Our parcel hubs are replacing a fixed sorter with a fleet of small vehicles on a fenced floor.
We need a battery-driven sorting robot with a conveyor top, which takes parcels at a station and delivers them into chutes.

1. Volume: 300 robots a year.
2. Payload: 50 kg, wherever it lies.
3. Parcels: two of up to 320 x 600 mm, discharged separately to left or right, or one of up to 700 x 600 mm. Each arrival and departure is reported.
4. Stations hand over at 780 mm above the floor. The receiving surface must lie 5 to 15 mm lower.
5. From standstill it must discharge toward any of the four sides of its grid square, and be free to drive on in its old direction, within 3 s.
6. Travel at 1.4 m/s or more. Fully loaded, it must stop from its full speed within 1.5 m of seeing an obstacle, forward or backward.
7. Size: at most 1,000 x 800 x 900 mm high. It must turn within a circle of 1,250 mm.
8. Mass: at most 200 kg empty, because of our mezzanine floors.
9. The floor has a code tile at each grid point, and steps and hollows of up to 5 mm.
10. It must run 8 hours on one charge. Our 48 V docks have two sprung contacts, 15 mm wide, 60 mm apart and 85 mm above the floor. Robots arrive up to 10 mm off line.
11. Staff reach over the top to clear jams: no gap above 4 mm where a moving surface runs in. There must be a stop button at every side, and touching something while docking must stop the robot.
12. The battery must be changed without taking off the conveyor top.

The maker is an automation builder with its own machining, welding and assembly. The usual suppliers of sheet metal, castings, mouldings, formed plastics, coatings, drives and electronics are available.

---

**What the numbers ask for**

I estimate 170 kg empty, so 220 kg loaded. The hard cases are 50 kg on one belt, a stop from full speed, and a parcel leaving over the deck's edge. All stations have one height, so no lift is needed. A fixed column carries the deck.

**Two belts, not one**

Driven rollers would add a gap to guard at every roller. A single wide belt can't discharge two parcels separately. I use two belts, each 364 mm wide, with roller centres 630 mm apart. For a large parcel they run together. The belts stand 2 mm above the divider, and 801 mm is clear between the end windows.

**Turning the deck, not the vehicle**

The belts throw left or right, so the other two sides need a quarter turn. At 90 deg/s a parcel 0.4 m from the centre feels 1.57² x 0.4 = 1 m/s², and about twice that while the deck speeds up, which it should bear without sliding. A quarter turn then takes about 1.3 s. If the whole vehicle turned, it would have to turn back as well: 1.3 + 0.9 + 1.3 = 3.5 s, which is too long. A turntable turns once, and the deck can return while the robot drives.

The turntable is a sealed four-point slewing ring with 120 outer teeth and a 20-tooth pinion. A 200 W servo with a 20:1 gearbox gives 68 N m rated. I estimate the inertia at 13 kg m², so 68 / 13 = 5.2 rad/s² reaches speed in 0.3 s. The ring's 160 mm bore takes a slip ring, so the deck turns endlessly and needs no stop or unwinding.

**Throwing 50 kg off one belt**

At a friction of 0.3 on the stainless bed, the belt drags with 147 N. Accelerating 50 kg at 2 m/s² adds 100 N. On a 26 mm radius that is 247 x 0.026 = 6.4 N m. A 400 W servo through 8:1 gives a rated 9 N m at the roller. A 200 W one gives about half, and would need its short-time peak for every discharge. At 1 m/s a parcel clears the belt's 684 mm in 0.68 + 0.25 = 0.93 s.

A gear motor in line with the roller would stand 167 mm outside the side plate. The deck would then be 2 x (403 + 167) = 1,140 mm long, over the limit. The motor therefore lies under the belt and drives through a 1:1 toothed belt. A V-guide under each belt runs in grooves of the rollers and keeps the belt on line.

The belts run both ways, so both rollers have a nip guard 2 mm from the belt. The idler's guard rides on the tension blocks and keeps its gap. Plain strips beside the rollers would leave 4 mm open along the belts' edges, and 5 mm when a belt's guide has used up its 1 mm of play. The divider and the nose strips therefore have lips of 2 mm there, which leave 2 and 3 mm. Two photoelectric sensors per belt, one near each end, report parcels coming and going.

**Grip on an uneven floor**

Two driven wheels at mid-length let the robot turn on the spot, and four casters carry the rest. With wheels and casters all rigid, a 5 mm hollow could lift a driven wheel. Each wheel therefore hangs on a sprung rocker that allows 10 mm up and down. The 147 N spring acts at 315 mm from the pivot and the wheel at 175 mm. That gives 265 N, and the module's own weight brings it to 345 N.

The pivot lies 56 mm high and 175 mm behind the wheel. Braking forward adds 56 / 175 = 0.32 of the braking force to the wheel's load. At a friction of 0.6 each tyre then holds 256 N, but only 174 N when braking backward.

Each 400 W servo with a 20:1 gearbox gives 23 N m, or 230 N at the 100 mm radius. At that torque the drives would brake with 460 N, and spring brakes of 1.5 N m with all that the tyres hold, about 510 N. That is close to the 530 N at which I estimate that a tall parcel lifts the trailing casters. The drives are therefore set to brake with 200 N a wheel, and the spring brakes have 1 N m: 1 x 20 / 0.1 = 200 N. Forward, 400 / 220 = 1.8 m/s² stops 1.57 m/s in 0.68 m. Backward, 348 / 220 = 1.6 m/s² needs 0.78 m. A reaction time of 0.2 s adds 0.31 m. At their rated torque, a pair of 200 W servos would need 1.49 m in all, with nothing in hand.

**Frame, column and skin at 300 a year**

The frame is 6 mm S235 plate, laser-cut, bent, welded and powder coated. The holes that must locate the turntable are drilled after welding, which would move them. The column is a 3 mm steel box, 240 x 270 mm, between 8 mm flanges. A 50 kg parcel 0.4 m off centre loads it with 196 N m, about 1 MPa even beside its service opening.

The disc is 10 mm aluminium. In steel it would weigh 14 kg more, about half of the mass in hand. The deck's side plates are laser-cut aluminium, milled for the bearing seats. Walls and fascias are folded from 1.5 mm steel.

The shell is vacuum-formed from 4 mm ABS, as 300 a year doesn't justify an injection mould of this size. Forming asks for draft: the flanks lean in by 5 mm over 267 mm, and the ends by 15 mm.

**Power and stopping**

A 48 V, 30 Ah lithium iron phosphate battery holds 1,440 Wh. At an average of 150 W that is 9.6 hours. Motors, gearboxes, drives, slewing ring, slip ring, casters, scanners and safety relay are bought.

The charging contacts are 44 mm long and 60 mm apart. A 15 mm dock tip may be 14 mm off line and still bear fully.

There are six stop buttons, one at each corner of the chassis and two on the deck. With only two on the chassis, two corners would have none while the deck is square. A safety edge on each bumper is there to stop a docking creep of 0.1 m/s. From travel speed the laser scanners must do it.

No cable runs outside. Each belt has two 30 A rings of its own in the slip ring, and one harness goes up the column to a plug under the deck. The leads to the wheel motors have free loops for the rockers' swing. A camera reads the floor codes through a ring lamp in the middle of the base plate, which the turntable's motor, 175 mm off centre, leaves free.

**Building and servicing it**

The frame comes first, then casters, wheel modules, electrics and battery, turntable, shell and covers, disc and column. The deck is built on the bench and bolted on. Each end cover comes off with two screws. For the battery, two more free the rear brackets and four the strap. The belts are tensioned through plugged holes in the fascias with every guard on.

**Check against the brief**

- Volume: met; the processes suit 300 a year.
- Payload: met by calculation, also on one belt, which needs 6.4 of its 9 N m. At a belt's outer corner 50 kg puts 490 x 447 / 210 = 1,040 N on one deck tube, 260 mm out from the deck plate. That is about 80 MPa, and S235 yields at 235 MPa.
- Parcels: met; 364 mm belts and 801 mm between windows. Reporting is by four sensors.
- Handover: met on an even floor; the belts lie at 770 mm, 10 mm below the station. Not shown with all casters on a 5 mm rise, where 780 - 775 = 5 mm is left, or in a 5 mm hollow, where it is 780 - 765 = 15 mm. Belts only 2 mm higher would leave 3 mm on the rise. Both ends are right at the limit, with nothing left for tolerances and sag, so the belts' height is to be measured under load and the stations need a more even floor. Missed when only the casters on the station's side stand on a 5 mm step or in a hollow, as the deck then tilts. Left and right casters are 400 mm apart and the roller lies 115 mm further out, so the belt's end moves by 5 x 515 / 400 = 6.4 mm. That leaves 3.6 mm on the step and 16.4 mm in the hollow.
- Discharge: time met by calculation; 1.3 + 0.9 = 2.2 s. To front and rear the bumpers reach 96 mm past the belts, so a chute's lip must overhang the chassis there, below the turning deck. Whether it can is for the buyer to say.
- Speed: met; 1.57 m/s.
- Stop: 1.0 m forward and 1.1 m backward by calculation. Tyre friction is to be tested.
- Size: met with the deck in line; 876 x 718 x 813 mm, turning in 1,125 mm. Missed with the deck square, when it is 870 mm wide.
- Mass: about 170 kg by estimate, to be weighed.
- Floor: met by calculation; the wheels follow 10 mm. Reading the tiles isn't shown: through the ring lamp the camera sees at most 76 x 88 / 58 = 115 mm of floor, and the code's size is still to be given. A loaded start with two casters against a 5 mm step would take about 2 x 367 x 0.58 = 425 N, and driving forward the tyres grip 348 N. The control program therefore backs off and takes the step with a run. At 348 / 220 = 1.6 m/s² the robot reaches 0.3 m/s in 30 mm. It then carries 220 x 0.3² / 2 = 9.9 J, and the lift takes 2 x 367 x 0.005 = 3.7 J. A parcel on the leading belt adds 490 x 202 / 610 = 162 N to these casters, which makes it 4.5 J. This is to be tested.
- Running time: 9.6 hours by calculation with a new battery, to be tested in service. Eight hours take 8 x 150 = 1,200 Wh, so a battery that has aged below 83 % of its capacity misses them and must be replaced.
- Docking: met sideways; 14 mm off line, where 10 mm is asked. In depth it depends on the dock: the contacts' faces lie 438 - 422 = 16 mm behind the safety edge, and the dock's tips must reach them before its face meets the edge.
- Run-in gap: met; 2 mm at the belts' ends, and 2 to 3 mm along their edges beside the rollers.
- Stop buttons: met; one at each corner of the chassis, however the deck stands.
- Docking touch: to be tested for low objects, where the 10 mm edge needs the stop chain to react in about 40 ms. Missed for anything that only a cover or the deck meets, as the edges feel just 25 to 40 mm above the floor.
- Battery: met; deck and shell stay on.

**What I accept**

- In a 5 mm hollow a driven wheel's load falls from 345 N to about 255 N, and its grip with it. If both wheels stayed in one, a backward stop would take 1.06 + 0.31 = 1.4 m, close to the limit, so the friction test must cover this too.
- With a 50 kg parcel 1.1 m tall on the leading belt, I estimate that the trailing casters lift at about 530 N of braking. The drives and the spring brakes stay below this at 400 N. This is to be tested.
- While the deck stands askew its corners reach past the bumpers, so the control program lets the robot dock only with the deck in line.
- The scanners detect obstacles and don't protect people, so the floor must stay fenced.
- A new belt means taking off everything from the end wall in to the nip guards.
- The disc laps the shell, so work on the turntable starts with lifting off the deck and column.

**What comes next**

Change 1 isn't in the model below yet. It and the buyer's answers hold up its release.

1. Safety edges on the end covers and the deck's end walls, which add 20 mm to its length. Still to be worked out are their heights, clear of the charging contacts, the controls and the scanners' slots, and the place and leads of their evaluators.
2. Questions for the buyer: may the deck exceed 800 mm while square, can front and rear chutes reach under it, how large are the floor codes, how far do the dock's contacts stand out, and can the floor at the stations be kept even to 3 mm? The belt's end would then move by 3 x 515 / 400 = 3.9 mm, within the 5 mm in hand.

design.py (build123d, millimetres) builds the pieces and their assembly, and ends with product, the parts list, where each made piece names the folder of its shop programs. Its other words: bodies: what moves as one, the first standing still; joins: how the copies of a body hold; joints: a tree, each at 0 in the pose drawn; stops: copies that meet at the end of a range; couples: gears, screws, belts and cables; rolls: how it runs on the floor; springs: their two ends; cables: drawn only; order: each copy with the way it comes from, and how far; show: about six seconds of the product at work; along: threaded on before the wire is fixed; carries: the load of its use; yearly: how many are made in a year; spec: the ratings, loads, sizes and flows of such a product; drives: what moves each axis; tools: tool points with their payload. Part 1 of 4:

FILE: design.py
"""Twin-belt parcel sorting robot: differential-drive chassis, turntable, column and a deck with two cross belts."""

import functools
import math

from build123d import *


# ---------------------------------------------------------------- sizes
# The front is at -x. Sizes that end in _Z are heights above the floor.
PITCH = {3: 0.5, 4: 0.7, 5: 0.8, 6: 1.0, 8: 1.25, 12: 1.75}  # ISO metric coarse threads
CLEAR = {3: 3.4, 4: 4.5, 5: 5.5, 6: 6.6, 8: 9.0, 12: 13.0}  # ISO 273 clearance holes
SUNK_HEAD = 2.24  # ISO 10642: the head's diameter over the thread's
CLINCH = {3: (4.2, 6.3, 1.5), 4: (5.4, 7.9, 2)}  # self-clinching nuts: hole, body, height
LEAD_IN = 0.5
EDGE_BREAK = 0.3  # on the cut edges of sheet and plate that lie open to the hand; the programs cut it, and it is not drawn
SLIP, GROUND = 0.03, 0.04  # comes off a shaft or spigot that slides into its bore: turned, and ground from bright bar
DOWEL_D, DOWEL_L, DOWEL_SEAT, DOWEL_HOLE, DOWEL_SLOT = 8, 16, 7.98, 8.1, 10  # ISO 2338: pressed into a reamed hole, it enters a drilled one or a milled slot

# Shell, end covers and bumpers
BODY_L, BODY_W, BODY_R = 856, 680, 235
SKIRT_Z, STEP_Z, BROW_Z, ROOF_Z = 25, 57, 240, 292
END_LEAN, SIDE_LEAN = 15, 5  # from skirt to roof
ROOF_FLAT, ROOF_R, SHOULDER_R, ROOF_HOLE = 290, 350, 27, 560
WALL, SEAM = 4, 1
STEP_X, SLANT_FOOT_X, SLANT_TOP_X, BROW_R, TRIM_R = 206, 263, 318, 30, 5
DIMPLE_AT, DIMPLE_ANGLE, DIMPLE_Z, DIMPLE_TILT, DIMPLE = 400, 38, 271, 18.5, [(22, 0, 2), (24.5, 1.5, 7), (42, 4.5)]
POST_AT, POST_ANGLE, POST_L, POST_TILT, POST_D, POST_DIMPLE = 395, 19.5, 233, 17.5, 20, [(8, 0, 20), (19, 3)]
SLOT_Z, SLOT_H, SLOT_Y, LAMP_Y, LAMP_H = 200, 33, 226, (238, 286), 25
BADGE = [(203, 112), (298, 107), (292, 182), (203, 174)]
PANE_T, PANE_R = 2, BODY_R - WALL - 0.45
LINER_T, LINER_X, LINER_Y, LINER_WING, LINER_ANGLE, LINER_GAP = 3, 385, (27, 186), 38, 24, 0.1  # behind the scanner's open slot
BADGE_ARC, BADGE_Z, LENS_ARC, LENS_LAP = (23.5, 58.5), (102, 188), (35, 54), 3  # the panes end short of the shell's edge, so that a cover draws straight off
SONAR_Z, SONAR_D = 141, 18
BUMPER_DEPTH, CARRIER_T, RIVET_ANGLE, RIVET_Z, RIVET_D, RIVET_GRIP = 16, 4, 68, 47, 4.2, 19
EDGE_T, EDGE_H, EDGE_ARC = 10, 15, 70  # the safety edge leads the cover by 11 mm and stops a docking creep of 0.1 m/s in 7; from travel speed the scanners stop the robot
EVALUATOR, EVALUATOR_Y, EVALUATOR_Z, LEAD_WAY = (60, 44, 22), -81, 100, 6
GUSSET_T, GUSSET_BOW, WING_DEPTH, WING_ANGLE = 15, 0.15, 43, 64
NOSE_GUSSET_Z, WING_GUSSET_Z, COVER_SCREW_Z, COVER_SOCKET, COVER_SOCKET_Z = 185, 115, 120, (26, 14, 30), 160
CONTACT_Z, CONTACT_Y, CONTACT, CONTACT_GAP, CONTACT_HOLES = 85, 30, (44, 25, 15), 2, 30
CONTROLS_Z, CONTROLS_Y, PANEL_HOLE, WALL_BUTTON_HOLE = 145, (-40, 0, 40), 22.3, 16.2  # IEC 60947-5-1 panel holes
ISOLATOR_X, ISOLATOR_Y, ISOLATOR_Z, KNOB_HOLE = 393, 171, 165, 40
CORNER_X, CORNER_Y = BODY_L / 2 - BODY_R, BODY_W / 2 - BODY_R
POST_OFF = Vector(POST_AT, 0).rotate(Axis.Z, POST_ANGLE) - Vector(CORNER_X, CORNER_Y)  # from the middle of a corner
NOSE_ANGLE, NOSE_DEPTH = math.degrees(math.atan2(POST_OFF.Y, POST_OFF.X)), BODY_R - POST_OFF.length - POST_D / 2

# Frame
FRAME_T, FRAME_BEND, BASE_Z, BASE_INSET = 6, 8, 38, 21
RAIL_Y, RAIL_L, RAIL_Z, RAIL_TOP_L, RAIL_FLANGE = 130, 700, 237, 290, 45
BULKHEAD_X, BULKHEAD_Z = 135, 220
CASTER_X, CASTER_Y, CASTER_Z, CASTER_D, CASTER_TRAIL, CASTER_HOLES, CASTER_T, CASTER_WELL = 305, 200, 100, 75, 22, 60, 4, 124
BRACKET_X, BRACKET_Y, BRACKET_LEG = 240, 272, 85
SHELF_X, STAY_Y, STAY_PITCH, MOUNT_Y, MOUNT_PITCH = 280, 146, 60, 224, 48  # what stands on the caster brackets
WELD_NUT_HOLE = 10.5  # DIN 929 M8: takes the nut's centring collar
SHELF_Z = CASTER_Z + FRAME_T

# Servo motors and gearboxes (60 mm flange: spigot 50, four holes on a 70 circle, shaft 14)
SERVO, SERVO_SPIGOT, SERVO_PCD, SERVO_SHAFT, SERVO_FLANGE = 60, 50, 70, 14, 8
WHEEL_MOTOR_L, TURN_MOTOR_L, BELT_MOTOR_L = 125, 110, 105
ROTOR_D, ROTOR_L, SERVO_SOCKETS, CLAMP_D, CLAMP_AT = 30, 40, (12, 40), 34, (11.5, 5, 11)
BIG_BOX, BIG_BOX_L, BIG_SPIGOT, BIG_PCD, BIG_SHAFT, BIG_COLLAR = 90, 85, 80, 100, 22, 30
SMALL_SPIGOT, SMALL_PCD, SMALL_SHAFT, SMALL_COLLAR, TURN_BOX_L, BELT_BOX_L = 40, 52, 14, 20, 75, 62
WHEEL_RATIO, TURN_RATIO, BELT_RATIO = 20, 20, 8
KEYS = {14: (5, 2.3), 22: (6, 2.8)}  # DIN 6885: key width, depth in the hub

# Wheel modules
WHEEL_D, WHEEL_W, TRACK, HUB_D, HUB_WEB, HUB_DISH, HUB_HOLES, HUB_HOLE = 200, 50, 560, 170, 28, 146, 96, 24
ROCKER_Y, ROCKER_T, ROCKER_WEB, ROCKER_H, ROCKER_EYE, TAIL_H, TAIL_HOLE = 231, 40, 15, 100, 32, 20, 21
PIVOT_X, PIVOT_Z, SPRING_X, ROCKER_SWING = 175, 56, -140, 3.3  # the pivot lies low and behind the wheel: braking presses the wheel down
PIN_D, BUSH_D, BUSH_L, BUSH_FLANGE, CLIP_GROOVE, CLIP_T = 16, 20, 12, 2, 12, 1.3
PIVOT_T, PIVOT_L, PIVOT_FOOT, PIVOT_HOLES, PIVOT_PLAY = 16, 76, 14, 60, 0.15
SPRING_D, SPRING_WIRE, SPRING_COILS, SPRING_FREE, SPRING_FITTED = 40, 4, 10, 107, 80  # 147 N, which puts 345 N on the wheel and leaves the casters enough to steady a stop
ANCHOR_D, ANCHOR_H, ANCHOR_PILOT, BUFFER_D, BUFFER_H = 30, 14, 22, 28, 8
CAP_D, CAP_T, CAP_PILOT, CAP_STEM, CAP_STEM_L = 44, 6, 31, 28, 53
AXLE_Z = WHEEL_D / 2
FACE_Y = ROCKER_Y + ROCKER_T / 2 - ROCKER_WEB  # the gearbox's flange
WHEEL_OFF = TRACK / 2 - WHEEL_W / 2 - FACE_Y
PIVOT_SPAN = ROCKER_T + 2 * (BUSH_FLANGE + PIVOT_PLAY + PIVOT_T)
PIN_L = 86

# Turntable
MODULE, RING_TEETH, PINION_TEETH, GEAR_W, BACKLASH = 2.5, 120, 20, 25, 0.15
RING_PLATE_T, RING_RECESS, RING_BORE, RING_RACE, RING_H, RING_BODY, RING_SPIGOT, RING_BALL = 15, 2, 160, 220, 40, 280, 230, 14
RING_INNER_PCD, RING_OUTER_PCD, RING_PLATE_X, RING_PLATE_Y = 188, 256, (70, 120), 103
SLIP_RING_D, SLIP_RING_Z, SLIP_RING_FLANGE, SLIP_RING_PCD, SLIP_ROTOR_D, SLIP_ROTOR_Z = 78, (185, 300), (104, 4), 92, 40, 330
SLIP_LEADS, SLIP_LEAD_Z, LEAD_SLOT = (-90, 160), 195, (76, 16)  # bearings of the stator's power and signal leads; reach and width of the slots that pass them
ARM_T, ARM_W, ARM_STEP, ARM_R, ARM_HOLES, ARM_FORK = 0.8, 40, 36, 66, 29, 18
HOME_R, HOME_ANGLE, DOG_ANGLE, HOME_GAP, HOME_L = 170, 158, 135, 5, 62
DISC_D, DISC_T, DISC_Z = 630, 10, 305
PINION_X = -MODULE * (RING_TEETH + PINION_TEETH) / 2
RING_Z = RAIL_Z + RING_PLATE_T - RING_RECESS
GEAR_Z = DISC_Z - DISC_T - RING_H

# Column
COLUMN_L, COLUMN_W, COLUMN_T, COLUMN_BEND, COLUMN_RETURN, COLUMN_H = 240, 270, 3, 6, 32, 339
FLANGE_L, FLANGE_W, FLANGE_T, FLANGE_HOLE, FLANGE_X, FLANGE_Y = 270, 320, 8, 100, (40, 105), 148
HATCH_L, HATCH_H, HATCH_LAP = 160, 240, 18
HEAD_Z = DISC_Z + FLANGE_T + COLUMN_H

# Deck
DECK_L, DECK_W, DECK_Z, DECK_TOP_Z, CREASE_Z, WALL_LEAN = 870, 714, 651, 798, 748, 6
SHEET, WALL_X, LIP_Z, TAB_Y, TAB_Z = 1.5, 403, 791, 318, 775
WALL_BUTTON, WALL_HOLE = (416, 216), (415, 726, 7)
FASCIA_FLANGE, FASCIA_SCREW_Z, FLOOR_SCREW_X, FLOOR_SCREW_Y, WALL_SCREW_Y = 22, (678, 706), (30, 97, 140, 160, 276), 346, (-300, 0, 300)
HEM_L, HEM_R = 10, SHEET / 2
ROLLER_D, ROLLER_Y, ROLLER_Z, BELT_T, BELT_X, BELT_WANDER = 50, 315, 743, 2, (19, 385), 1
STRIP_T, STRIP_DROP, STRIP_SCREW_Y, DIVIDER_W, NOTCH_L, NOTCH_W = 2.5, 5, 215, 32, 400, 10
STRIP_LIP, STRIP_LIP_Y = 2, 277  # the lips beside the rollers begin past the slider bed
EYE_Y, EYE_PITCH, EYE_Z, EYE_H = 244, 24, 773, 11
KEY_HOLE, KEY_PLUG = 7, 10  # in line with each jack screw
# Under the belts
INNER_X, INNER_T, OUTER_X, OUTER_T, LAND_Z, CUTTER_R = 16, 12, 388, 15, 718, 4.5
TUBE, TUBE_WALL, TUBE_Y, ACCESS_D, PLUG_D, PLUG_L, GROMMET_D, GROMMET_BORE = 40, 2, 105, 13, 32, 45, 25, 21
BAR, BAR_Y, BED_FLANGE, BED_SCREW_X, EYEBOLT_Y = 20, (-264, -95, 95, 264), 20, (-150, 0, 150), 114
BEARING = (15, 32, 9)  # 6002
TUBE_ID, TUBE_SEAT, END_L, CUP_SPIGOT, STUB_SPIGOT, SHOULDER_D, RELIEF_D = 45, 46, 26, 14, 40, 20, 27
GUIDE_IN, GUIDE, GROOVE, GUIDE_ANGLE = 16, (6, 4), (8, 5), 20  # V-guide K6: from the roller's end; width and depth of it and of its groove
TENSION_L, TENSION_UP, TENSION_DOWN, TENSION_T, TENSION_LIP, TENSION_BORE, JACK_DROP = 22, 12, 23, 12, 2, 12, 15
TENSION_FOOT, TENSION_FOOT_H, TAKE_UP, SLACKEN = 50, 17, 6, 10  # the idler is set from 4 in to TAKE_UP out, 1.6 % of the centres, and run in by SLACKEN to change the belt
NIP_GAP, NIP_LIP, NIP_TOE, NIP_DEPTH, NIP_PLAY = 2, 2, 11, 36, 0.5  # nip guards, about the roller's axis
NIP_HOLES, NIP_HOLE_DROP, NIP_PIN, NIP_PIN_SEAT = (16, 26), 30, (4, 12), 8
BACKING_T, BACKING_Z, BACKING_LEG, WINDOW_SCREW_Z, WINDOW_SPAN, EYE_FOOT, EYE_FOOT_Z, TAPE_T = 2.5, 740, 60, 758, 120, 16, 752, 0.5
PULLEY_PITCH, PULLEY_TEETH, PULLEY_X, PULLEY_W, PULLEY_SHAFT, TIMING_L, TIMING_W, TIMING_T = 8, 22, 407.5, 22, 14, 416, 20, 2.4
MOTOR_HUB, ROLLER_HUB, HUB_OUTSIDE, PULLEY_RECESS = 12, 8, 24, 4
BELT_MOTOR_Z, MOTOR_SLOT = 684, 3
TRAY_X, TRAY_L, TRAY_T, TRAY_DRIVE_X, DECK_BOARD_X, DECK_BOARD = 265, 230, 3, -50, 65, (80, 110)
RIVET_NUT_D, RIVET_NUT_HEAD = 6, 0.8
BED_TOOLING = (280, 440)  # pitches of the four holes by which a bed is screwed down while its edges are broken
TUBE_Z = HEAD_Z + 2 * FLANGE_T
TRAY_Z = TUBE_Z - RIVET_NUT_HEAD
SEAT_Z = TUBE_Z + TUBE
BED_Z = ROLLER_Z + ROLLER_D / 2
NOSE_R, NOSE_Y = ROLLER_D / 2 - STRIP_T, ROLLER_Y + TAKE_UP
NIP_R = ROLLER_D / 2 + BELT_T + NIP_GAP
LIP_X = WALL_X - TAPE_T - PANE_T
BAR_Z = BED_Z - SHEET - BAR / 2
LAND_Y = DECK_W / 2 - 2 * SHEET
BELT_W, BELT_MID = BELT_X[1] - BELT_X[0], sum(BELT_X) / 2
GUIDE_X = BELT_X[1] - GUIDE_IN
PULLEY_OD = PULLEY_TEETH * PULLEY_PITCH / math.pi - 1.37  # HTD 8M
CENTRES = (TIMING_L - PULLEY_TEETH * PULLEY_PITCH) / 2
BELT_MOTOR_Y = ROLLER_Y - math.sqrt(CENTRES**2 - (ROLLER_Z - BELT_MOTOR_Z) ** 2)

# Electrics
BATTERY, STRAP_T, STRAP_W, PAD_T, PAD_FITTED, PAD_R = (210, 236, 190), 2, 80, 6, 4, 5
DRIVE, DRIVE_HOLES, DRIVE_X, DRIVE_Z = (118, 75, 34), 110, 88, 186
DRIVE_SOCKETS, SOCKET_Z = {"supply": -28, "bus out": -14, "bus in": 0, "encoder": 14, "motor": 28}, 21  # alike on all five drives
CONTACTOR_X, FUSE_X, POWER_Y, POWER_HOLES, MOUNT_H = 219, 280, 208, 76, 12
CONTACTOR_H, CONTACTOR_PITCH, FUSE_H, FUSE_PITCH, STUD_PITCH, STUD_BACK = 68, 32, 27, 46, 28, 40  # M8 terminals: their height and pitch; the isolator's lie behind its panel
PRECHARGE, PRECHARGE_AT, PRECHARGE_HOLES = (32, 56, 36), (336, 227), 44
BUSBAR_T, BUSBAR_W, BUSBAR_Y, TAP_FUSES, TAP_FUSES_X, TAP_FUSES_HOLES, POWER_LUG = 3, 18, (158, 174), (44, 16, 22), 300, 36, (17, 26)
CAMERA_Z, CAMERA_BACK, CAMERA_FOOT, CAMERA_HOLES = 160, 58, 24, 24
RING_LAMP_D, RING_LAMP_BORE, RING_LAMP_H, RING_LAMP_FLANGE, LAMP_HOLES = 104, 76, 8, (110, 4), 126
SCANNER_X, SCANNER_Z, SCANNER_HOLES, FOOT_X, FOOT_W, FOOT_SCREW = 387, 168, 40, 390, 110, (369, 44)
BLOCK_X, BLOCK_T, BLOCK_Z, BLOCK_SCREW_Z, LUG_ROOM, LUG_T = 399, 8, (50, 100), 61, 18, 1.2
PANEL, PANEL_T, SPACER_H, COMPUTER_Y, COMPUTER_HOLES, RELAY_Y, RELAY_HOLES = (130, 440), 3, 20, -72, (100, 116), 190, 104
BOARD, BOARD_Y, BOARD_T, BOARD_INSET, STANDOFF_L = (110, 120), 68, 1.6, 5, 10
PLUG_H = {"XH": 8, "VH": 11, "PH": 6}  # JST headers, which take their plugs from above
PLUG_SERIES = {"supply": "VH", "drive": "PH"}  # all others are XH
CONTROL_PLUGS = {
    "front cover": (-38, -20), "front stop": (-38, 20), "safety relay": (-34, 40),
    "computer": (38, -45), "drive bus": (38, -32), "home switch": (38, -19), "deck": (38.5, -6), "supply": (38, 7), "rear cover": (38, 19), "rear stop": (38, 31),
}
DECK_PLUGS = {"harness": (-22, -38), "drive": (-22, -19), "near sensor": (24, -24), "stop": (24, 0), "far sensor": (24, 24)}
PANEL_Z = SHELF_Z + SPACER_H
BATTERY_X = BULKHEAD_X + FRAME_T
BATTERY_END, MOUNT_Z = BATTERY_X + BATTERY[0], SHELF_Z + MOUNT_H
POWER_Z = MOUNT_Z + TRAY_T

ON_BASE, HANGING = (Align.CENTER, Align.CENTER, Align.MIN), (Align.CENTER, Align.CENTER, Align.MAX)
UP, DOWN, BOTH = (0, 0, 1), (0, 0, -1), (-1, 1)


# ---------------------------------------------------------------- features that many pieces share
def at(x, y, z, way=UP):
    """A place whose z points the given way: out of a hole, toward a screw's head."""
    return Plane((x, y, z), z_dir=way).location


def grid(dx, dy, z=0, way=UP):
    return [at(x, y, z, way) for x in sorted({-dx / 2, dx / 2}) for y in sorted({-dy / 2, dy / 2})]


def circle_of(pcd, count, z=0, way=UP, start=None):
    turns = [math.radians((180 / count if start is None else start) + 360 * k / count) for k in range(count)]
    return [at(pcd / 2 * math.cos(t), pcd / 2 * math.sin(t), z, way) for t in turns]


def on(frames, places):
    return [frame * place for frame in frames for place in places]


def sunk(places, depth):
    return [place * Pos(0, 0, -depth) for place in places]


def lifted(places, height):
    return sunk(places, -height)


def holes(places, d, depth):
    with Locations(*places):
        Cylinder(d / 2, depth, align=HANGING, mode=Mode.SUBTRACT)


def blind_threads(places, d, depth):
    """Tapped to depth; the core is drilled three pitches deeper."""
    holes(places, d, depth)
    holes(places, d - PITCH[d], depth + 3 * PITCH[d])


def countersinks(places, d, depth):
    holes(places, CLEAR[d], depth)
    with Locations(*places):
        Cone(d / 2, SUNK_HEAD * d / 2, (SUNK_HEAD - 1) * d / 2, align=HANGING, mode=Mode.SUBTRACT)


def bore(place, d, depth, mouths=(0,)):
    """A seat with a lead-in at each mouth."""
    holes([place], d, depth)
    for mouth in mouths:
        with Locations(place * Pos(0, 0, -mouth) * Rot(180 * bool(mouth), 0, 0)):
            Cone(d / 2, d / 2 + LEAD_IN, LEAD_IN, align=HANGING, mode=Mode.SUBTRACT)


def block(x, y, z, mode=Mode.ADD):
    """A box between pairs of coordinates."""
    with Locations((sum(x) / 2, sum(y) / 2, sum(z) / 2)):
        Box(abs(x[1] - x[0]), abs(y[1] - y[0]), abs(z[1] - z[0]), mode=mode)


def rod(d, z0, z1, x=0, y=0, mode=Mode.ADD):
    with Locations((x, y, min(z0, z1))):
        Cylinder(d / 2, abs(z1 - z0), align=ON_BASE, mode=mode)


def outline(points, plane=Plane.XY):
    """A polygon through (u, v) or (u, v, corner radius)."""
    with BuildSketch() as sketch:
        Polygon(*[p[:2] for p in points], align=None)
        for u, v, r in [p for p in points if len(p) == 3]:
            fillet(sketch.vertices().sort_by_distance((u, v, 0))[0], r)
    face = sketch.face()
    return plane * (face if face.normal_at().Z > 0 else -face)


def turned(profile, mode=Mode.ADD):
    """Revolves (diameter, z) about z."""
    revolve(outline([(p[0] / 2, *p[1:]) for p in profile], Plane.XZ), Axis.Z, mode=mode)


def bent(path, t, r, plane):
    """The section of bent sheet: the metal lies left of the path, with inner radius r."""
    points = [Vector(*p) for p in path]
    ways = [(b - a).normalized() for a, b in zip(points, points[1:])]
    near, far = [], []
    for point, a, b in zip(points, [ways[0], *ways], [*ways, ways[-1]]):
        across = point + Vector(-a.Y - b.Y, a.X + b.X) * (t / (1 + a.dot(b)))
        turn = a.cross(b).Z
        radii = [(), ()] if abs(turn) < 1e-9 else [(r + t,), (r,)] if turn > 0 else [(r,), (r + t,)]
        near.append((point.X, point.Y, *radii[0]))
        far.append((across.X, across.Y, *radii[1]))
    return outline(near + far[::-1], plane)


def plate(length, width, t, r, z=0, x=0, y=0, mode=Mode.ADD):
    with BuildSketch(Plane((x, y, z))) as sketch:
        RectangleRounded(length, width, r)
    extrude(sketch.sketch, t, mode=mode)


def window(plane, u, v, width, height, r, depth):
    with BuildSketch(plane) as sketch, Locations((u, v)):
        RectangleRounded(width, height, r)
    extrude(sketch.sketch, depth, both=True, mode=Mode.SUBTRACT)


def slot(place, length, width, depth):
    """A slot with round ends, along the place's x."""
    with BuildSketch(Plane(place)) as sketch:
        SlotOverall(length, width)
    extrude(sketch.sketch, -depth, mode=Mode.SUBTRACT)


def keyway(d, z0, z1):
    width, depth = KEYS[d]
    block((0, d / 2 + depth), (-width / 2, width / 2), (z0, z1), Mode.SUBTRACT)


def gear(teeth, z):
    """Involute spur teeth of 20 degrees; a tooth stands on +x."""
    pitch = MODULE * teeth / 2
    base, root, tip = pitch * math.cos(math.radians(20)), pitch - 1.25 * MODULE, pitch + MODULE
    roll = lambda r: math.tan(math.acos(min(base / r, 1))) - math.acos(min(base / r, 1))
    half = lambda r: (math.pi * MODULE - BACKLASH) / 4 / pitch + roll(pitch) - roll(r)
    point = lambda r, k, side: (r * math.cos(2 * math.pi * k / teeth + side * half(r)), r * math.sin(2 * math.pi * k / teeth + side * half(r)), z)
    start, edges = max(base, root), []
    for k in range(teeth):
        for side in BOTH:
            edges.append(Edge.make_three_point_arc(*(point(r, k, side) for r in (start, (start + tip) / 2, tip))))
            if start > root:
                edges.append(Edge.make_line(point(root, k, side), point(start, k, side)))
        edges += [Edge.make_line(point(tip, k, -1), point(tip, k, 1)), Edge.make_line(point(root, k, 1), point(root, k + 1, -1))]
    return Face(Wire(edges))


# ---------------------------------------------------------------- skin
def rise(z):
    return (z - SKIRT_Z) / (ROOF_Z - SKIRT_Z)


def plan(z, inset):
    with BuildSketch(Plane.XY.offset(z)) as sketch:
        RectangleRounded(BODY_L - 2 * (inset + END_LEAN * rise(z)), BODY_W - 2 * (inset + SIDE_LEAN * rise(z)), BODY_R - inset)
    return sketch.sketch


@functools.cache
def flank(inset, z0=0, z1=ROOF_Z + 10):
    """The leaning wall all round the chassis, as a solid."""
    with BuildPart() as part:
        loft([plan(z0, inset), plan(z1, inset)], ruled=True)
    return part.part


def on_nose(y, z, inset=0):
    """A place on the flat of an end cover, pointing out; its x runs down the cover."""
    return Pos(BODY_L / 2 - END_LEAN * rise(z), y, z) * Rot(0, 90 - math.degrees(math.atan2(END_LEAN, ROOF_Z - SKIRT_Z)), 0) * Pos(0, 0, -inset)


def on_corner(side, z, arc):
    """A place on the leaning axis of a corner, its x toward the middle of an arc."""
    axis, turn = Vector(-END_LEAN, -side * SIDE_LEAN, ROOF_Z - SKIRT_Z).normalized(), math.radians(side * sum(arc) / 2)
    out = Vector(math.cos(turn), math.sin(turn))
    return Plane((CORNER_X - END_LEAN * rise(z), side * (CORNER_Y - SIDE_LEAN * rise(z)), z), out - axis * out.dot(axis), axis).location


ENDS = [Rot(0, 0, 180), Location()]  # front, rear
DIMPLES = on(ENDS, [Rot(0, 0, s * DIMPLE_ANGLE) * Pos(DIMPLE_AT, 0, DIMPLE_Z) * Rot(0, DIMPLE_TILT, 0) for s in BOTH])
POSTS = on(ENDS, [Pos(CORNER_X + POST_OFF.X, s * (CORNER_Y + POST_OFF.Y), BASE_Z) * Rot(0, 0, s * NOSE_ANGLE) for s in BOTH])
POST_TOP = Pos(0, 0, POST_L) * Rot(0, POST_TILT, 0)
POST_SEATS = lifted(on(POSTS, [POST_TOP]), WALL)
NOSE_LEAN, WING_LEAN = (END_LEAN * math.cos(turn) + SIDE_LEAN * math.sin(turn) for turn in map(math.radians, (NOSE_ANGLE, WING_ANGLE)))
NOSE_GUSSETS, WING_GUSSETS = (on(ENDS, [Pos(CORNER_X, s * CORNER_Y, 0) * Rot(0, 0, s * turn) * Pos(BODY_R, 0, 0) for s in BOTH]) for turn in (NOSE_ANGLE, WING_ANGLE))
COVER_SCREW = Pos(-NOSE_LEAN * rise(COVER_SCREW_Z), 0, COVER_SCREW_Z) * Rot(0, 90 - math.degrees(math.atan2(NOSE_LEAN, ROOF_Z - SKIRT_Z)), 0)
COVER_SCREWS = on(NOSE_GUSSETS, [COVER_SCREW])
CONTROLS = [on_nose(y, CONTROLS_Z) for y in CONTROLS_Y]  # outside supply, brake release, reset


def dimple(profile, inset):
    """What a dimple takes from the roof; profile: radius, height and blend of its corners, from the floor outward."""
    with BuildPart() as part:
        with BuildSketch(Plane.XZ) as section:
            half = [*profile, (profile[-1][0], 4 * WALL)]
            add(outline(half + [(-p[0], *p[1:]) for p in half[::-1]]))
            offset(amount=inset, kind=Kind.INTERSECTION)
            split(bisect_by=Plane.YZ)
        revolve(section.sketch, Axis.Z)
    return part.part


@functools.cache
def skin(inset):
    """The body under the shell's outer face, or under its inner one."""
    with BuildPart() as part:
        add(flank(inset))
        with BuildSketch(Plane.XZ) as roof:
            with BuildLine():
                flat = Line((0, ROOF_Z - inset), (ROOF_FLAT, ROOF_Z - inset))
                fall = JernArc(flat @ 1, (1, 0), ROOF_R - inset, -40)
                Polyline(fall @ 1, ((fall @ 1).X, -10), (0, -10), flat @ 0)
            make_face()
        revolve(roof.sketch, Axis.Z, mode=Mode.INTERSECT)
        eaves = [e for e in part.edges() if BROW_Z - inset < (e @ 0.5).Z < ROOF_Z - inset - LEAD_IN and abs((e @ 0).Y) + abs((e @ 1).Y) > 1]
        fillet(eaves, SHOULDER_R - inset)
        for seats, profile in ((DIMPLES, DIMPLE), (POST_SEATS, POST_DIMPLE)):
            for seat in seats:
                add(seat * Rot(0, 0, 180) * dimple(profile, inset), mode=Mode.SUBTRACT)
    return part.part


def end_opening(side, seam=0):
    """What the shell leaves free at one end, seen from the side."""
    far = BODY_L / 2 + 20
    step = [(STEP_X, -10), (STEP_X, STEP_Z, TRIM_R)] if not seam else []
    points = [*step, (SLANT_FOOT_X + seam, STEP_Z + seam), (SLANT_TOP_X + seam, BROW_Z - seam, BROW_R - seam), (far, BROW_Z - seam), (far, STEP_Z + seam if seam else -10)]
    return outline([(side * p[0], *p[1:]) for p in points], Plane.XZ)


def make_shell():
    with BuildPart() as part:
        add(skin(0))
        add(skin(WALL), mode=Mode.SUBTRACT)
        split(bisect_by=Plane.XY.offset(SKIRT_Z))
        for side in BOTH:
            extrude(end_opening(side), BODY_W, both=True, mode=Mode.SUBTRACT)
        rod(ROOF_HOLE, BROW_Z, ROOF_Z + 1, mode=Mode.SUBTRACT)
        holes(sunk(POST_SEATS, -1), CLEAR[5], WALL + 2)
        holes(sunk(DIMPLES, -1), PANEL_HOLE, WALL + 2)
    return part.part


def cover_openings():
    """Scanner slot, corner lamps and badge recesses, seen from the end."""
    slots = [(-SLOT_Y, SLOT_Y, SLOT_Z + SLOT_H), (*LAMP_Y, SLOT_Z + LAMP_H), (-LAMP_Y[1], -LAMP_Y[0], SLOT_Z + LAMP_H)]
    shapes = [[(a, SLOT_Z, TRIM_R), (b, SLOT_Z, TRIM_R), (b, top, TRIM_R), (a, top, TRIM_R)] for a, b, top in slots]
    shapes += [[(side * y, z, 2 * TRIM_R) for y, z in BADGE] for side in BOTH]
    return [outline(points, Plane.YZ) for points in shapes]


@functools.cache
def end_cover():
    with BuildPart() as part:
        add(flank(0))
        extrude(end_opening(1, SEAM), BODY_W, both=True, mode=Mode.INTERSECT)
        add(flank(WALL), mode=Mode.SUBTRACT)
        extrude(cover_openings(), BODY_L, mode=Mode.SUBTRACT)
        countersinks(COVER_SCREWS[2:], 5, WALL + 1)
    return part.part


def make_front_cover():
    with BuildPart() as part:
        add(end_cover())
        holes([on_nose(0, SONAR_Z, -1)], SONAR_D + 0.3, WALL + 2)
    return part.part


def rear_openings():
    """For both charging contacts and the isolator's knob, seen from the end."""
    with BuildSketch(Plane.YZ, mode=Mode.PRIVATE) as sketch:
        with Locations(*[(s * CONTACT_Y, CONTACT_Z) for s in BOTH]):
            RectangleRounded(CONTACT[0] + 2 * CONTACT_GAP, CONTACT[1] + 2 * CONTACT_GAP, TRIM_R)
        with Locations((ISOLATOR_Y, ISOLATOR_Z)):
            Circle(KNOB_HOLE / 2)
    return sketch.sketch.faces().sort_by(Axis.Y)


def make_rear_cover():
    with BuildPart() as part:
        add(end_cover())
        extrude(rear_openings(), BODY_L, dir=(1, 0, 0), mode=Mode.SUBTRACT)
        holes(lifted(CONTROLS, 1), PANEL_HOLE, WALL + 2)
    return part.part


def make_slot_liner():
    """A channel behind one half of the open slot; the scanner stands between the two halves, and a wing blanks the slot's end."""
    face, floor, roof = LINER_X + LINER_T, SLOT_Z - LINER_T, SLOT_Z + SLOT_H + LINER_T
    knee, turn = LINER_Y[1] + 2 * LINER_T, math.radians(LINER_ANGLE)
    with BuildPart() as part:
        channel = [(BODY_L / 2, roof), (LINER_X, roof), (LINER_X, floor), (BODY_L / 2, floor)]
        extrude(bent(channel, LINER_T, LINER_T, Plane.XZ.offset(-LINER_Y[1])), LINER_Y[1] - LINER_Y[0])
        add(flank(WALL + LINER_GAP), mode=Mode.INTERSECT)
        wing = [(face, LINER_Y[1] - 1), (face, knee), (face - LINER_WING * math.sin(turn), knee + LINER_WING * math.cos(turn))]
        extrude(bent(wing, LINER_T, LINER_T, Plane.XY.offset(SLOT_Z + LINER_T + 1)), SLOT_H - 2 * (LINER_T + 1))
    return part.part


def make_mirrored_slot_liner():
    return mirror(make_slot_liner(), Plane.XZ)


def corner_pane(arc, height):
    """A pane bent to the inside of a corner, about the corner's axis."""
    with BuildPart() as part:
        with BuildSketch(Plane.XZ.rotated((0, 0, (arc[0] - arc[1]) / 2))) as section, Locations((PANE_R - PANE_T / 2, 0)):
            Rectangle(PANE_T, height)
        revolve(section.sketch, Axis.Z, arc[1] - arc[0])
    return part.part


def make_badge_plate():
    return corner_pane(BADGE_ARC, BADGE_Z[1] - BADGE_Z[0])


def make_lamp_lens():
    return corner_pane(LENS_ARC, LAMP_H + 2 * LENS_LAP)


def round_the_end(inset, t, z0, z1, arc=86):
    """A strip that follows the skirt's line round one end."""
    with BuildSketch(Plane.XY.offset(z0), mode=Mode.PRIVATE) as sketch:
        RectangleRounded(BODY_L - 2 * inset, BODY_W - 2 * inset, BODY_R - inset)
        RectangleRounded(BODY_L - 2 * (inset + t), BODY_W - 2 * (inset + t), BODY_R - inset - t, mode=Mode.SUBTRACT)
        tip = (CORNER_X + BODY_L * math.cos(math.radians(arc)), CORNER_Y + BODY_L * math.sin(math.radians(arc)))
        Polygon((CORNER_X, -CORNER_Y), (tip[0], -tip[1]), (2 * BODY_L, 0), tip, (CORNER_X, CORNER_Y), align=None, mode=Mode.INTERSECT)
    return Solid.extrude(sketch.sketch.face(), (0, 0, z1 - z0))


# On the back of the bumper's carrier, pointing out
BUMPER_RIVETS = [Pos(CORNER_X, s * CORNER_Y, RIVET_Z) * Rot(0, 0, s * RIVET_ANGLE) * at(BODY_R - BUMPER_DEPTH - CARRIER_T, 0, 0, (1, 0, 0)) for s in BOTH]
LEAD_HOLE = at(BODY_L / 2, EVALUATOR_Y, SKIRT_Z + EDGE_H / 2, (1, 0, 0))  # the safety edge's lead runs through the foam and up a groove in its back


def bumper_foam():
    """As it leaves the mould."""
    with BuildPart() as part:
        add(flank(0, SKIRT_Z, STEP_Z - SEAM))
        fillet(part.edges().group_by(Axis.Z)[-1], 3)
        block((STEP_X + SEAM + 1, BODY_L), (-BODY_W, BODY_W), (0, BROW_Z), Mode.INTERSECT)
        plate(BODY_L - 2 * BUMPER_DEPTH, BODY_W - 2 * BUMPER_DEPTH, BROW_Z, BODY_R - BUMPER_DEPTH, mode=Mode.SUBTRACT)
        plate(2 * LEAD_WAY, LEAD_WAY + 2, STEP_Z, 2, x=BODY_L / 2 - BUMPER_DEPTH, y=EVALUATOR_Y, mode=Mode.SUBTRACT)
    return part.part


def make_bumper():
    with BuildPart() as part:
        add(bumper_foam())
        holes(lifted(BUMPER_RIVETS, RIVET_GRIP + 1), RIVET_D, RIVET_GRIP + 1)
        holes([LEAD_HOLE], RIVET_D, BUMPER_DEPTH)
    return part.part


def make_contact_strip():
    """A bought safety edge, as it lies on the bumper's face."""
    with BuildPart() as part:
        add(flank(-EDGE_T, SKIRT_Z, SKIRT_Z + EDGE_H))
        fillet(part.edges().filter_by(Plane.XY), 4)
        add(flank(0, SKIRT_Z, STEP_Z - SEAM), mode=Mode.SUBTRACT)
        add(round_the_end(-2 * EDGE_T, 4 * EDGE_T, 0, STEP_Z, EDGE_ARC), mode=Mode.INTERSECT)
    return part.part


def make_bumper_carrier():
    with BuildPart() as part:
        add(round_the_end(BUMPER_DEPTH, CARRIER_T, SKIRT_Z + 2, STEP_Z - SEAM))
        holes(lifted(BUMPER_RIVETS, CARRIER_T + 1), RIVET_D, CARRIER_T + 2)
    return part.part


def gusset(top, lean, back):
    """Bonded into an end cover, it stands on the base plate; x is outward from the skirt's line, the thickness lies along y."""
    face, heel, knee = lambda z: -WALL - GUSSET_BOW - lean * rise(z), -BUMPER_DEPTH - CARRIER_T - GUSSET_BOW, STEP_Z + 2
    side = [(back[-1][0], BASE_Z), (heel, BASE_Z), (heel, knee), (face(knee), knee), (face(top), top), *back]
    extrude(outline(side, Plane.XZ), GUSSET_T / 2, both=True)


def make_nose_gusset():
    """Its back lies against a shell post, into which the cover's screw goes."""
    with BuildPart() as part:
        gusset(NOSE_GUSSET_Z, NOSE_LEAN, [(-NOSE_DEPTH, NOSE_GUSSET_Z)])
        holes([COVER_SCREW], CLEAR[5], NOSE_DEPTH)
    return part.part


def make_wing_gusset():
    with BuildPart() as part:
        gusset(WING_GUSSET_Z, WING_LEAN, [(-BUMPER_DEPTH, WING_GUSSET_Z), (-WING_DEPTH, STEP_Z)])
    return part.part


POST_THREAD = Pos(NOSE_DEPTH + POST_D / 2, 0, -BASE_Z) * COVER_SCREW


def make_shell_post():
    with BuildPart() as part:
        Box(POST_D, POST_D, POST_L + POST_D, align=ON_BASE)
        split(bisect_by=Plane(POST_TOP), keep=Keep.BOTTOM)
        blind_threads([at(0, 0, 0, DOWN), POST_TOP], 5, 14)
        holes([POST_THREAD], 5, NOSE_DEPTH + POST_D)
    return part.part


# Charging contacts. They stand on the frame and look through the rear cover; a contact's back is z = 0, its length lies along x.
CONTACTS = [Plane((BLOCK_X + BLOCK_T, s * CONTACT_Y, CONTACT_Z), (0, 1, 0), (1, 0, 0)).location for s in BOTH]
CONTACT_HOLDERS = on(CONTACTS, grid(CONTACT_HOLES, 0, -BLOCK_T, DOWN))
BLOCK_SCREWS = [at(BLOCK_X, s * CONTACT_Y, BLOCK_SCREW_Z, (-1, 0, 0)) for s in BOTH]


def make_contact_block():
    """It is notched behind each contact, so that the cable's lug is clamped on copper alone."""
    side = Plane.YZ.offset(BLOCK_X)
    with BuildPart() as part:
        with BuildSketch(side) as sketch, Locations((0, sum(BLOCK_Z) / 2)):
            RectangleRounded(2 * CONTACT_Y + CONTACT[0] + 8, BLOCK_Z[1] - BLOCK_Z[0], 4)
        extrude(sketch.sketch, BLOCK_T)
        for s in BOTH:
            window(side, s * CONTACT_Y, BLOCK_Z[1], LUG_ROOM, 2 * (BLOCK_Z[1] - CONTACT_Z) + LUG_ROOM, 6, BLOCK_T)
        holes(CONTACT_HOLDERS, CLEAR[4], BLOCK_T)
        holes(BLOCK_SCREWS, 4, BLOCK_T)
    return part.part


def make_charging_contact():
    with BuildPart() as part:
        Box(*CONTACT, align=ON_BASE)
        blind_threads([at(0, 0, 0, DOWN)], 6, 9)
        blind_threads(grid(CONTACT_HOLES, 0, 0, DOWN), 4, 9.5)
    return part.part


# ---------------------------------------------------------------- frame
SIDES = [Rot(0, 0, 180), Location()]  # left, right
CASTERS = grid(2 * CASTER_X, 2 * CASTER_Y, CASTER_Z)
PIVOTS = [Pos(PIVOT_X, s * ROCKER_Y + k * (PIVOT_SPAN - PIVOT_T) / 2, PIVOT_Z) for s in BOTH for k in BOTH]
PIVOT_SCREWS = on(PIVOTS, grid(PIVOT_HOLES, 0, BASE_Z - PIVOT_Z))
ANCHORS = [Pos(SPRING_X, s * ROCKER_Y, BASE_Z) for s in BOTH]
CAMERA_FEET = on([Pos(CAMERA_BACK + CAMERA_FOOT - 7, 0, BASE_Z)], grid(0, CAMERA_HOLES))
SCANNER_FEET = [at(FOOT_SCREW[0], s * FOOT_SCREW[1], BASE_Z) for s in BOTH]


def make_base_plate():
    """Its top face is z = 0."""
    down = lambda places: [Pos(p.position.X, p.position.Y, 0) for p in places]
    with BuildPart() as part:
        plate(BODY_L - 2 * BASE_INSET, BODY_W - 2 * BASE_INSET, FRAME_T, BODY_R - BASE_INSET, -FRAME_T)
        plate(2 * CORNER_X, BODY_W - 2 * WALL - 3, FRAME_T, 6, -FRAME_T)
        for s in BOTH:
            plate(WHEEL_D + 8, 2 * WHEEL_D, FRAME_T, 10, -FRAME_T, y=s * (ROCKER_Y - ROCKER_T / 2 - 4 + WHEEL_D), mode=Mode.SUBTRACT)  # a worn wheel comes out downward
        fillet(part.edges().filter_by(Axis.Z).group_by(lambda edge: abs(edge.center().Y))[-1].sort_by(lambda edge: abs(edge.center().X))[:4], FRAME_T / 2)
        holes(down(CASTERS), CASTER_WELL, FRAME_T)
        holes([Location()], RING_LAMP_D + 2, FRAME_T)
        holes(down(ANCHORS), ANCHOR_PILOT + 0.4, FRAME_T)
        holes(down(POSTS), CLEAR[5], FRAME_T)
        holes(down(PIVOT_SCREWS + on(ENDS, SCANNER_FEET)), 6, FRAME_T)
        holes(down(CAMERA_FEET) + circle_of(LAMP_HOLES, 4), 4, FRAME_T)
    return part.part


RING_PLATE_HOLES = [at(s * x, RING_PLATE_Y, 0) for s in BOTH for x in RING_PLATE_X]
RING_DOWEL = at(sum(RING_PLATE_X) / 2, RING_PLATE_Y, 0)
RAIL_UNITS = [Pos(s * DRIVE_X, RAIL_Y, DRIVE_Z) * Rot(-90, 0, 0) for s in BOTH]


def make_frame_rail():
    knee = RAIL_Z - FRAME_T - FRAME_BEND - 8
    half = [(RAIL_L / 2, BASE_Z), (RAIL_L / 2, SHELF_Z), (SHELF_X - PANEL[0] / 2 - 2, SHELF_Z, 10), (RAIL_TOP_L / 2, knee), (RAIL_TOP_L / 2, RAIL_Z + 1)]
    with BuildPart() as part:
        extrude(bent([(RAIL_Y, BASE_Z), (RAIL_Y, RAIL_Z), (RAIL_Y - RAIL_FLANGE, RAIL_Z)], FRAME_T, FRAME_BEND, Plane.YZ), RAIL_L, both=True)
        extrude(outline(half + [(-p[0], *p[1:]) for p in half[::-1]], Plane.XZ), BODY_W, both=True, mode=Mode.INTERSECT)
        window(Plane.XZ, 0, AXLE_Z, 250, 92, 12, BODY_W)  # wheel motor and cables
        window(Plane.XZ, 0, 191, 44, 44, 12, BODY_W)  # the slip ring's feed
        for s in BOTH:
            window(Plane.XZ, s * 180, 90, 44, 60, 12, BODY_W)
        holes(on([Pos(0, 0, RAIL_Z)], RING_PLATE_HOLES), 6, FRAME_T)
        holes([Pos(0, 0, RAIL_Z) * RING_DOWEL], DOWEL_HOLE, FRAME_T)
        holes(on(RAIL_UNITS, grid(DRIVE_HOLES, 0)), 4, FRAME_T)
    return part.part


def make_bulkhead():
    with BuildPart() as part:
        block((0, FRAME_T), (FRAME_T - RAIL_Y, RAIL_Y - FRAME_T), (BASE_Z, BULKHEAD_Z))
        window(Plane.YZ, 0, (BASE_Z + BULKHEAD_Z) / 2 + 3, 200, 136, 20, 2 * FRAME_T)
    return part.part


def make_caster_bracket():
    """About the caster's axis, on its mounting face. The robot's end is toward +x, where the leg stops at the base plate's rim."""
    out, start, end = BRACKET_Y - CASTER_Y, BRACKET_X - CASTER_X, RAIL_L / 2 - CASTER_X
    leg, edge, rail = start + BRACKET_LEG, out - 2 * FRAME_T - FRAME_BEND, RAIL_Y - CASTER_Y
    with BuildPart() as part:
        extrude(bent([(out, BASE_Z - CASTER_Z), (out, FRAME_T), (rail, FRAME_T)], FRAME_T, FRAME_BEND, Plane.YZ.offset(start)), end - start)
        extrude(outline([(start, rail), (end, rail), (end, edge, 6), (leg, edge, 4), (leg, out), (start, out)]), CASTER_Z, both=True, mode=Mode.INTERSECT)
        holes(grid(CASTER_HOLES, CASTER_HOLES, FRAME_T), WELD_NUT_HOLE, FRAME_T)
        holes(on([Pos(SHELF_X - CASTER_X, STAY_Y - CASTER_Y, FRAME_T)], grid(STAY_PITCH, 0)), 5, FRAME_T)
        holes(on([Pos(SHELF_X - CASTER_X, MOUNT_Y - CASTER_Y, FRAME_T)], grid(STAY_PITCH, MOUNT_PITCH)), 5, FRAME_T)
    return part.part


def make_mirrored_caster_bracket():
    return mirror(make_caster_bracket(), Plane.YZ)


ANCHOR_PROFILE = [(12, 1 - FRAME_T), (ANCHOR_PILOT - 1, 1 - FRAME_T), (ANCHOR_PILOT, 1.5 - FRAME_T), (ANCHOR_PILOT, 0), (ANCHOR_D, 0), (ANCHOR_D, ANCHOR_H - 1), (ANCHOR_D - 2, ANCHOR_H), (12, ANCHOR_H)]


def make_spring_anchor():
    with BuildPart() as part:
        turned(ANCHOR_PROFILE)
    return part.part


# ---------------------------------------------------------------- wheel modules
EYE_DROP = PIVOT_Z - AXLE_Z
ROCKER_POCKETS = [
    [(BIG_BOX / 2 + 15, 33, 9), (BIG_BOX / 2 + 15, -40, 9), (PIVOT_X - 16, EYE_DROP - 5, 9)],
    [(-BIG_BOX / 2 - 15, 30, 9), (-BIG_BOX / 2 - 15, -30, 9), (SPRING_X + 32, 0, 9)],
]


def make_left_rocker():
    """z runs outward along the axle from the gearbox's face, y is up."""
    seat, tail, eye = BIG_BOX / 2 + 5, SPRING_X - 24, ROCKER_EYE / 2
    half = [(tail, TAIL_H / 2, 3), (SPRING_X + 26, TAIL_H / 2, 20), (-seat, ROCKER_H / 2, 20), (seat, ROCKER_H / 2, 20)]
    arm = [(PIVOT_X + eye, EYE_DROP + eye - 4, 14), (PIVOT_X + eye, EYE_DROP - eye, 14)]
    bottom = ROCKER_WEB - ROCKER_T
    with BuildPart() as part:
        extrude(outline(half + arm + [(p[0], -p[1], p[2]) for p in half[::-1]], Plane.XY.offset(bottom)), ROCKER_T)
        block((-seat, seat), (-ROCKER_H, ROCKER_H), (bottom, 0), Mode.SUBTRACT)
        for pocket in ROCKER_POCKETS:
            extrude(outline(pocket, Plane.XY.offset(bottom)), -bottom, mode=Mode.SUBTRACT)
        bore(at(0, 0, 0, DOWN), BIG_SPIGOT, ROCKER_WEB)
        bore(at(PIVOT_X, EYE_DROP, ROCKER_WEB), BUSH_D, ROCKER_T, (0, ROCKER_T))
        holes(circle_of(BIG_PCD, 4, ROCKER_WEB), 6, ROCKER_WEB)
        holes([at(SPRING_X, TAIL_H / 2, bottom + ROCKER_T / 2, (0, 1, 0))], TAIL_HOLE, TAIL_H)
    return part.part


def make_right_rocker():
    return mirror(make_left_rocker(), Plane.XZ)

def make_pivot_block():
    """About the pin's axis, which lies along y."""
    foot, head = BASE_Z - PIVOT_Z, PIN_D + 2
    half = [(PIVOT_L / 2, foot), (PIVOT_L / 2, foot + PIVOT_FOOT), (PIVOT_HOLES / 2 - 11, foot + PIVOT_FOOT, CUTTER_R + 1), (PIN_D, head, 10)]
    with BuildPart() as part:
        extrude(outline(half + [(-p[0], *p[1:]) for p in half[::-1]], Plane.XZ), PIVOT_T / 2, both=True)
        bore(at(0, -PIVOT_T / 2, 0, (0, -1, 0)), PIN_D, PIVOT_T, (0, PIVOT_T))
        holes(grid(PIVOT_HOLES, 0, foot + PIVOT_FOOT), CLEAR[6], PIVOT_FOOT)
        holes([at(0, 0, head)], 6, head)
    return part.part


CLIP_AT = PIVOT_SPAN / 2 + 0.3
PIN_HALF = [(PIN_D - GROUND, CLIP_AT), (CLIP_GROOVE, CLIP_AT), (CLIP_GROOVE, CLIP_AT + CLIP_T + 0.05), (PIN_D - GROUND, CLIP_AT + CLIP_T + 0.05), (PIN_D - GROUND, PIN_L / 2 - 1), (PIN_D - GROUND - 2, PIN_L / 2), (0, PIN_L / 2)]


def make_pivot_pin():
    with BuildPart() as part:
        turned([(d, -z) for d, z in PIN_HALF[::-1]] + PIN_HALF)
    return part.part


CAP_PROFILE = [
    (CLEAR[12], -CAP_STEM_L), (CAP_STEM - 2, -CAP_STEM_L), (CAP_STEM, 1 - CAP_STEM_L), (CAP_STEM, -2 * CAP_T), (CAP_PILOT, -CAP_T), (CAP_PILOT, 0),
    (CAP_D, 0), (CAP_D, CAP_T - 1), (CAP_D - 2, CAP_T), (CLEAR[12], CAP_T),
]


def make_spring_cap():
    with BuildPart() as part:
        turned(CAP_PROFILE)
    return part.part


def ring(outer, inner, height):
    with BuildPart() as part:
        turned([(inner, 0), (outer, 0), (outer, height), (inner, height)])
    return part.part


def make_wheel_spring():
    """The room that the coil takes as fitted."""
    return ring(SPRING_D, SPRING_D - 2 * SPRING_WIRE, SPRING_FITTED)


def make_wheel_hub():
    with BuildPart() as part:
        turned([(0, 0), (HUB_D, 0), (HUB_D, WHEEL_W), (HUB_DISH + 2, WHEEL_W), (HUB_DISH, WHEEL_W - 1), (HUB_DISH, HUB_WEB, 1), (0, HUB_WEB)])
        bore(at(0, 0, 0, DOWN), BIG_SHAFT, HUB_WEB)
        keyway(BIG_SHAFT, 0, HUB_WEB)
        holes(circle_of(HUB_HOLES, 6, HUB_WEB), HUB_HOLE, HUB_WEB)
    return part.part


def make_tyre():
    with BuildPart() as part:
        turned([(HUB_D, 0), (WHEEL_D, 0, 5), (WHEEL_D, WHEEL_W, 5), (HUB_D, WHEEL_W)])
    return part.part


# ---------------------------------------------------------------- turntable and column
HOME = Rot(0, 0, HOME_ANGLE) * Pos(HOME_R, 0, 0)
DOG = Rot(0, 0, DOG_ANGLE) * Pos(HOME_R, 0, 0)
FLANGE_HOLES = [at(a * x, b * FLANGE_Y, 0) for a in BOTH for x in FLANGE_X for b in BOTH]
FLANGE_DOWELS = grid(0, 2 * FLANGE_Y)


def dowel_seats(z, t):
    """A hole for one of the column's dowels and a slot for the other, which takes up their pitch."""
    hole, other = lifted(FLANGE_DOWELS, z)
    holes([hole], DOWEL_HOLE, t)
    slot(other * Rot(0, 0, 90), DOWEL_SLOT, DOWEL_HOLE, t)


def make_ring_plate():
    top, nose = RING_PLATE_T, PINION_X - 38
    half = [(BULKHEAD_X, RAIL_Y - 8, 12), (-BULKHEAD_X - 10, RAIL_Y - 8, 30), (nose, 40, 20)]
    with BuildPart() as part:
        extrude(outline(half + [(p[0], -p[1], p[2]) for p in half[::-1]]), top)
        bore(at(0, 0, top), RING_RACE - 2, RING_RECESS)
        holes([at(0, 0, top)], SLIP_RING_D + 1, top)
        for turn in SLIP_LEADS:  # the stator's leads go down through these ahead of it
            slot(Rot(0, 0, turn) * Pos(LEAD_SLOT[0] / 2, 0, top), *LEAD_SLOT, top)
        holes(circle_of(SLIP_RING_PCD, 4, top), 4, top)
        holes(on(SIDES, lifted([RING_DOWEL], top)), DOWEL_SEAT, top)
        holes(circle_of(RING_INNER_PCD, 8, top), 8, top)
        feet = on([Pos(0, 0, top) * side for side in SIDES], RING_PLATE_HOLES)
        holes(feet, CLEAR[6], top)
        holes(feet, 11, 7)
        holes([at(PINION_X, 0, top)], SMALL_SPIGOT, top)
        screws = on([Pos(PINION_X, 0, top)], circle_of(SMALL_PCD, 4))
        holes(screws, CLEAR[5], top)
        holes(screws, 9.5, 5)
        holes([Pos(0, 0, top) * HOME], 12, top)
    return part.part


def make_pinion():
    with BuildPart() as part:
        extrude(gear(PINION_TEETH, 0), GEAR_W, dir=UP)
        bore(at(0, 0, 0, DOWN), SMALL_SHAFT, GEAR_W)
        keyway(SMALL_SHAFT, 0, GEAR_W)
    return part.part


def make_disc():
    """Its top face is z = 0."""
    with BuildPart() as part:
        rod(DISC_D, -DISC_T, 0)
        chamfer(part.edges().filter_by(GeomType.CIRCLE).sort_by(Axis.Z)[-1], 1)
        holes([Location()], RING_SPIGOT, DISC_T)
        countersinks(circle_of(RING_OUTER_PCD, 12), 8, DISC_T)
        holes(FLANGE_HOLES, 8, DISC_T)
        dowel_seats(0, DISC_T)
        holes([DOG], 6, DISC_T)
    return part.part


def make_column_flange():
    with BuildPart() as part:
        plate(FLANGE_L, FLANGE_W, FLANGE_T, 6)
        holes([at(0, 0, FLANGE_T)], FLANGE_HOLE, FLANGE_T)
        holes(sunk(FLANGE_HOLES, -FLANGE_T), CLEAR[8], FLANGE_T)
        holes(lifted(FLANGE_DOWELS, FLANGE_T), DOWEL_SEAT, FLANGE_T)
        holes([at(ARM_R, 0, FLANGE_T)], 5, FLANGE_T)
        holes([at(-ARM_R, 0, FLANGE_T)], ACCESS_D, FLANGE_T)  # in the upper flange, for the driver of the torque arm's screw
    return part.part


ARM_SCREWS = grid(0, ARM_HOLES, SLIP_ROTOR_Z + ARM_T)


def make_torque_arm():
    """It turns the slip ring's rotor with the column, and gives where the two are out of line."""
    foot = DISC_Z + FLANGE_T
    with BuildPart() as part:
        path = [(-SLIP_ROTOR_D / 2, SLIP_ROTOR_Z), (ARM_STEP, SLIP_ROTOR_Z), (ARM_STEP, foot), (ARM_R + 9, foot)]
        extrude(bent(path, ARM_T, 2 * ARM_T, Plane.XZ), ARM_W / 2, both=True)
        plate(SLIP_ROTOR_D + ARM_FORK, ARM_FORK, ARM_T, ARM_FORK / 2 - 1, SLIP_ROTOR_Z, x=-SLIP_ROTOR_D / 2, mode=Mode.SUBTRACT)  # it is pushed round the harness
        holes(ARM_SCREWS, CLEAR[3], ARM_T)
        holes([at(ARM_R, 0, foot + ARM_T)], CLEAR[5], ARM_T)
    return part.part


def make_column_front():
    x, y = COLUMN_L / 2, COLUMN_W / 2
    with BuildPart() as part:
        extrude(bent([(COLUMN_RETURN - x, y), (-x, y), (-x, -y), (x, -y), (x, COLUMN_RETURN - y)], COLUMN_T, COLUMN_BEND, Plane.XY), COLUMN_H)
    return part.part


HATCH = Pos(COLUMN_RETURN / 2 - 4, COLUMN_W / 2, COLUMN_H / 2) * Rot(-90, 0, 0)
HATCH_HOLES = grid(HATCH_L - HATCH_LAP, HATCH_H - HATCH_LAP)


def make_column_back():
    x, y = COLUMN_L / 2, COLUMN_W / 2
    with BuildPart() as part:
        extrude(bent([(x, COLUMN_RETURN - y), (x, y), (COLUMN_RETURN - x, y)], COLUMN_T, COLUMN_BEND, Plane.XY), COLUMN_H)
        window(Plane(HATCH), 0, 0, HATCH_L - 2 * HATCH_LAP, HATCH_H - 2 * HATCH_LAP, 10, 2 * COLUMN_T)
        holes(on([HATCH], HATCH_HOLES), CLINCH[4][0], COLUMN_T)
    return part.part


def make_hatch():
    with BuildPart() as part:
        plate(HATCH_L, HATCH_H, SHEET, 6)
        holes(sunk(HATCH_HOLES, -SHEET), CLEAR[4], SHEET)
    return part.part


# ---------------------------------------------------------------- deck: pieces stand as in the rear half; the front half is its copy, turned about z
SEAT_X = (INNER_X - INNER_T / 2, OUTER_X + OUTER_T / 2)
CABLE_X = [OUTER_X - BELT_BOX_L - BELT_MOTOR_L + z for z in SERVO_SOCKETS]
GROMMET_X = sum(CABLE_X) / 2
TRAY_HOLES = grid(TRAY_L - 50, 2 * TUBE_Y)
MOTOR_AT = Pos(OUTER_X, BELT_MOTOR_Y, BELT_MOTOR_Z) * Rot(0, 90, 0) * Rot(0, 0, -90)
BACKING_SCREWS = [at(WALL_X, k * WINDOW_SPAN, WINDOW_SCREW_Z, (1, 0, 0)) for k in (-1, 0, 1)] + [at(WALL_X, 6 - NOSE_Y - NOSE_R, BACKING_Z + 6, (1, 0, 0))]
EYE_FEET = [at(WALL_X, s * EYE_Y + k * EYE_FOOT / 2, WINDOW_SCREW_Z, (1, 0, 0)) for s in BOTH for k in BOTH]
FASCIA_SCREWS = [at(SEAT_X[1], s * DECK_W / 2, z, (0, s, 0)) for s in BOTH for z in FASCIA_SCREW_Z]
WALL_SCREWS = [at(SEAT_X[1], y, DECK_Z, DOWN) for y in WALL_SCREW_Y]
CORNER_SCREWS = [at(SEAT_X[1], s * FLOOR_SCREW_Y, DECK_Z, DOWN) for s in BOTH]
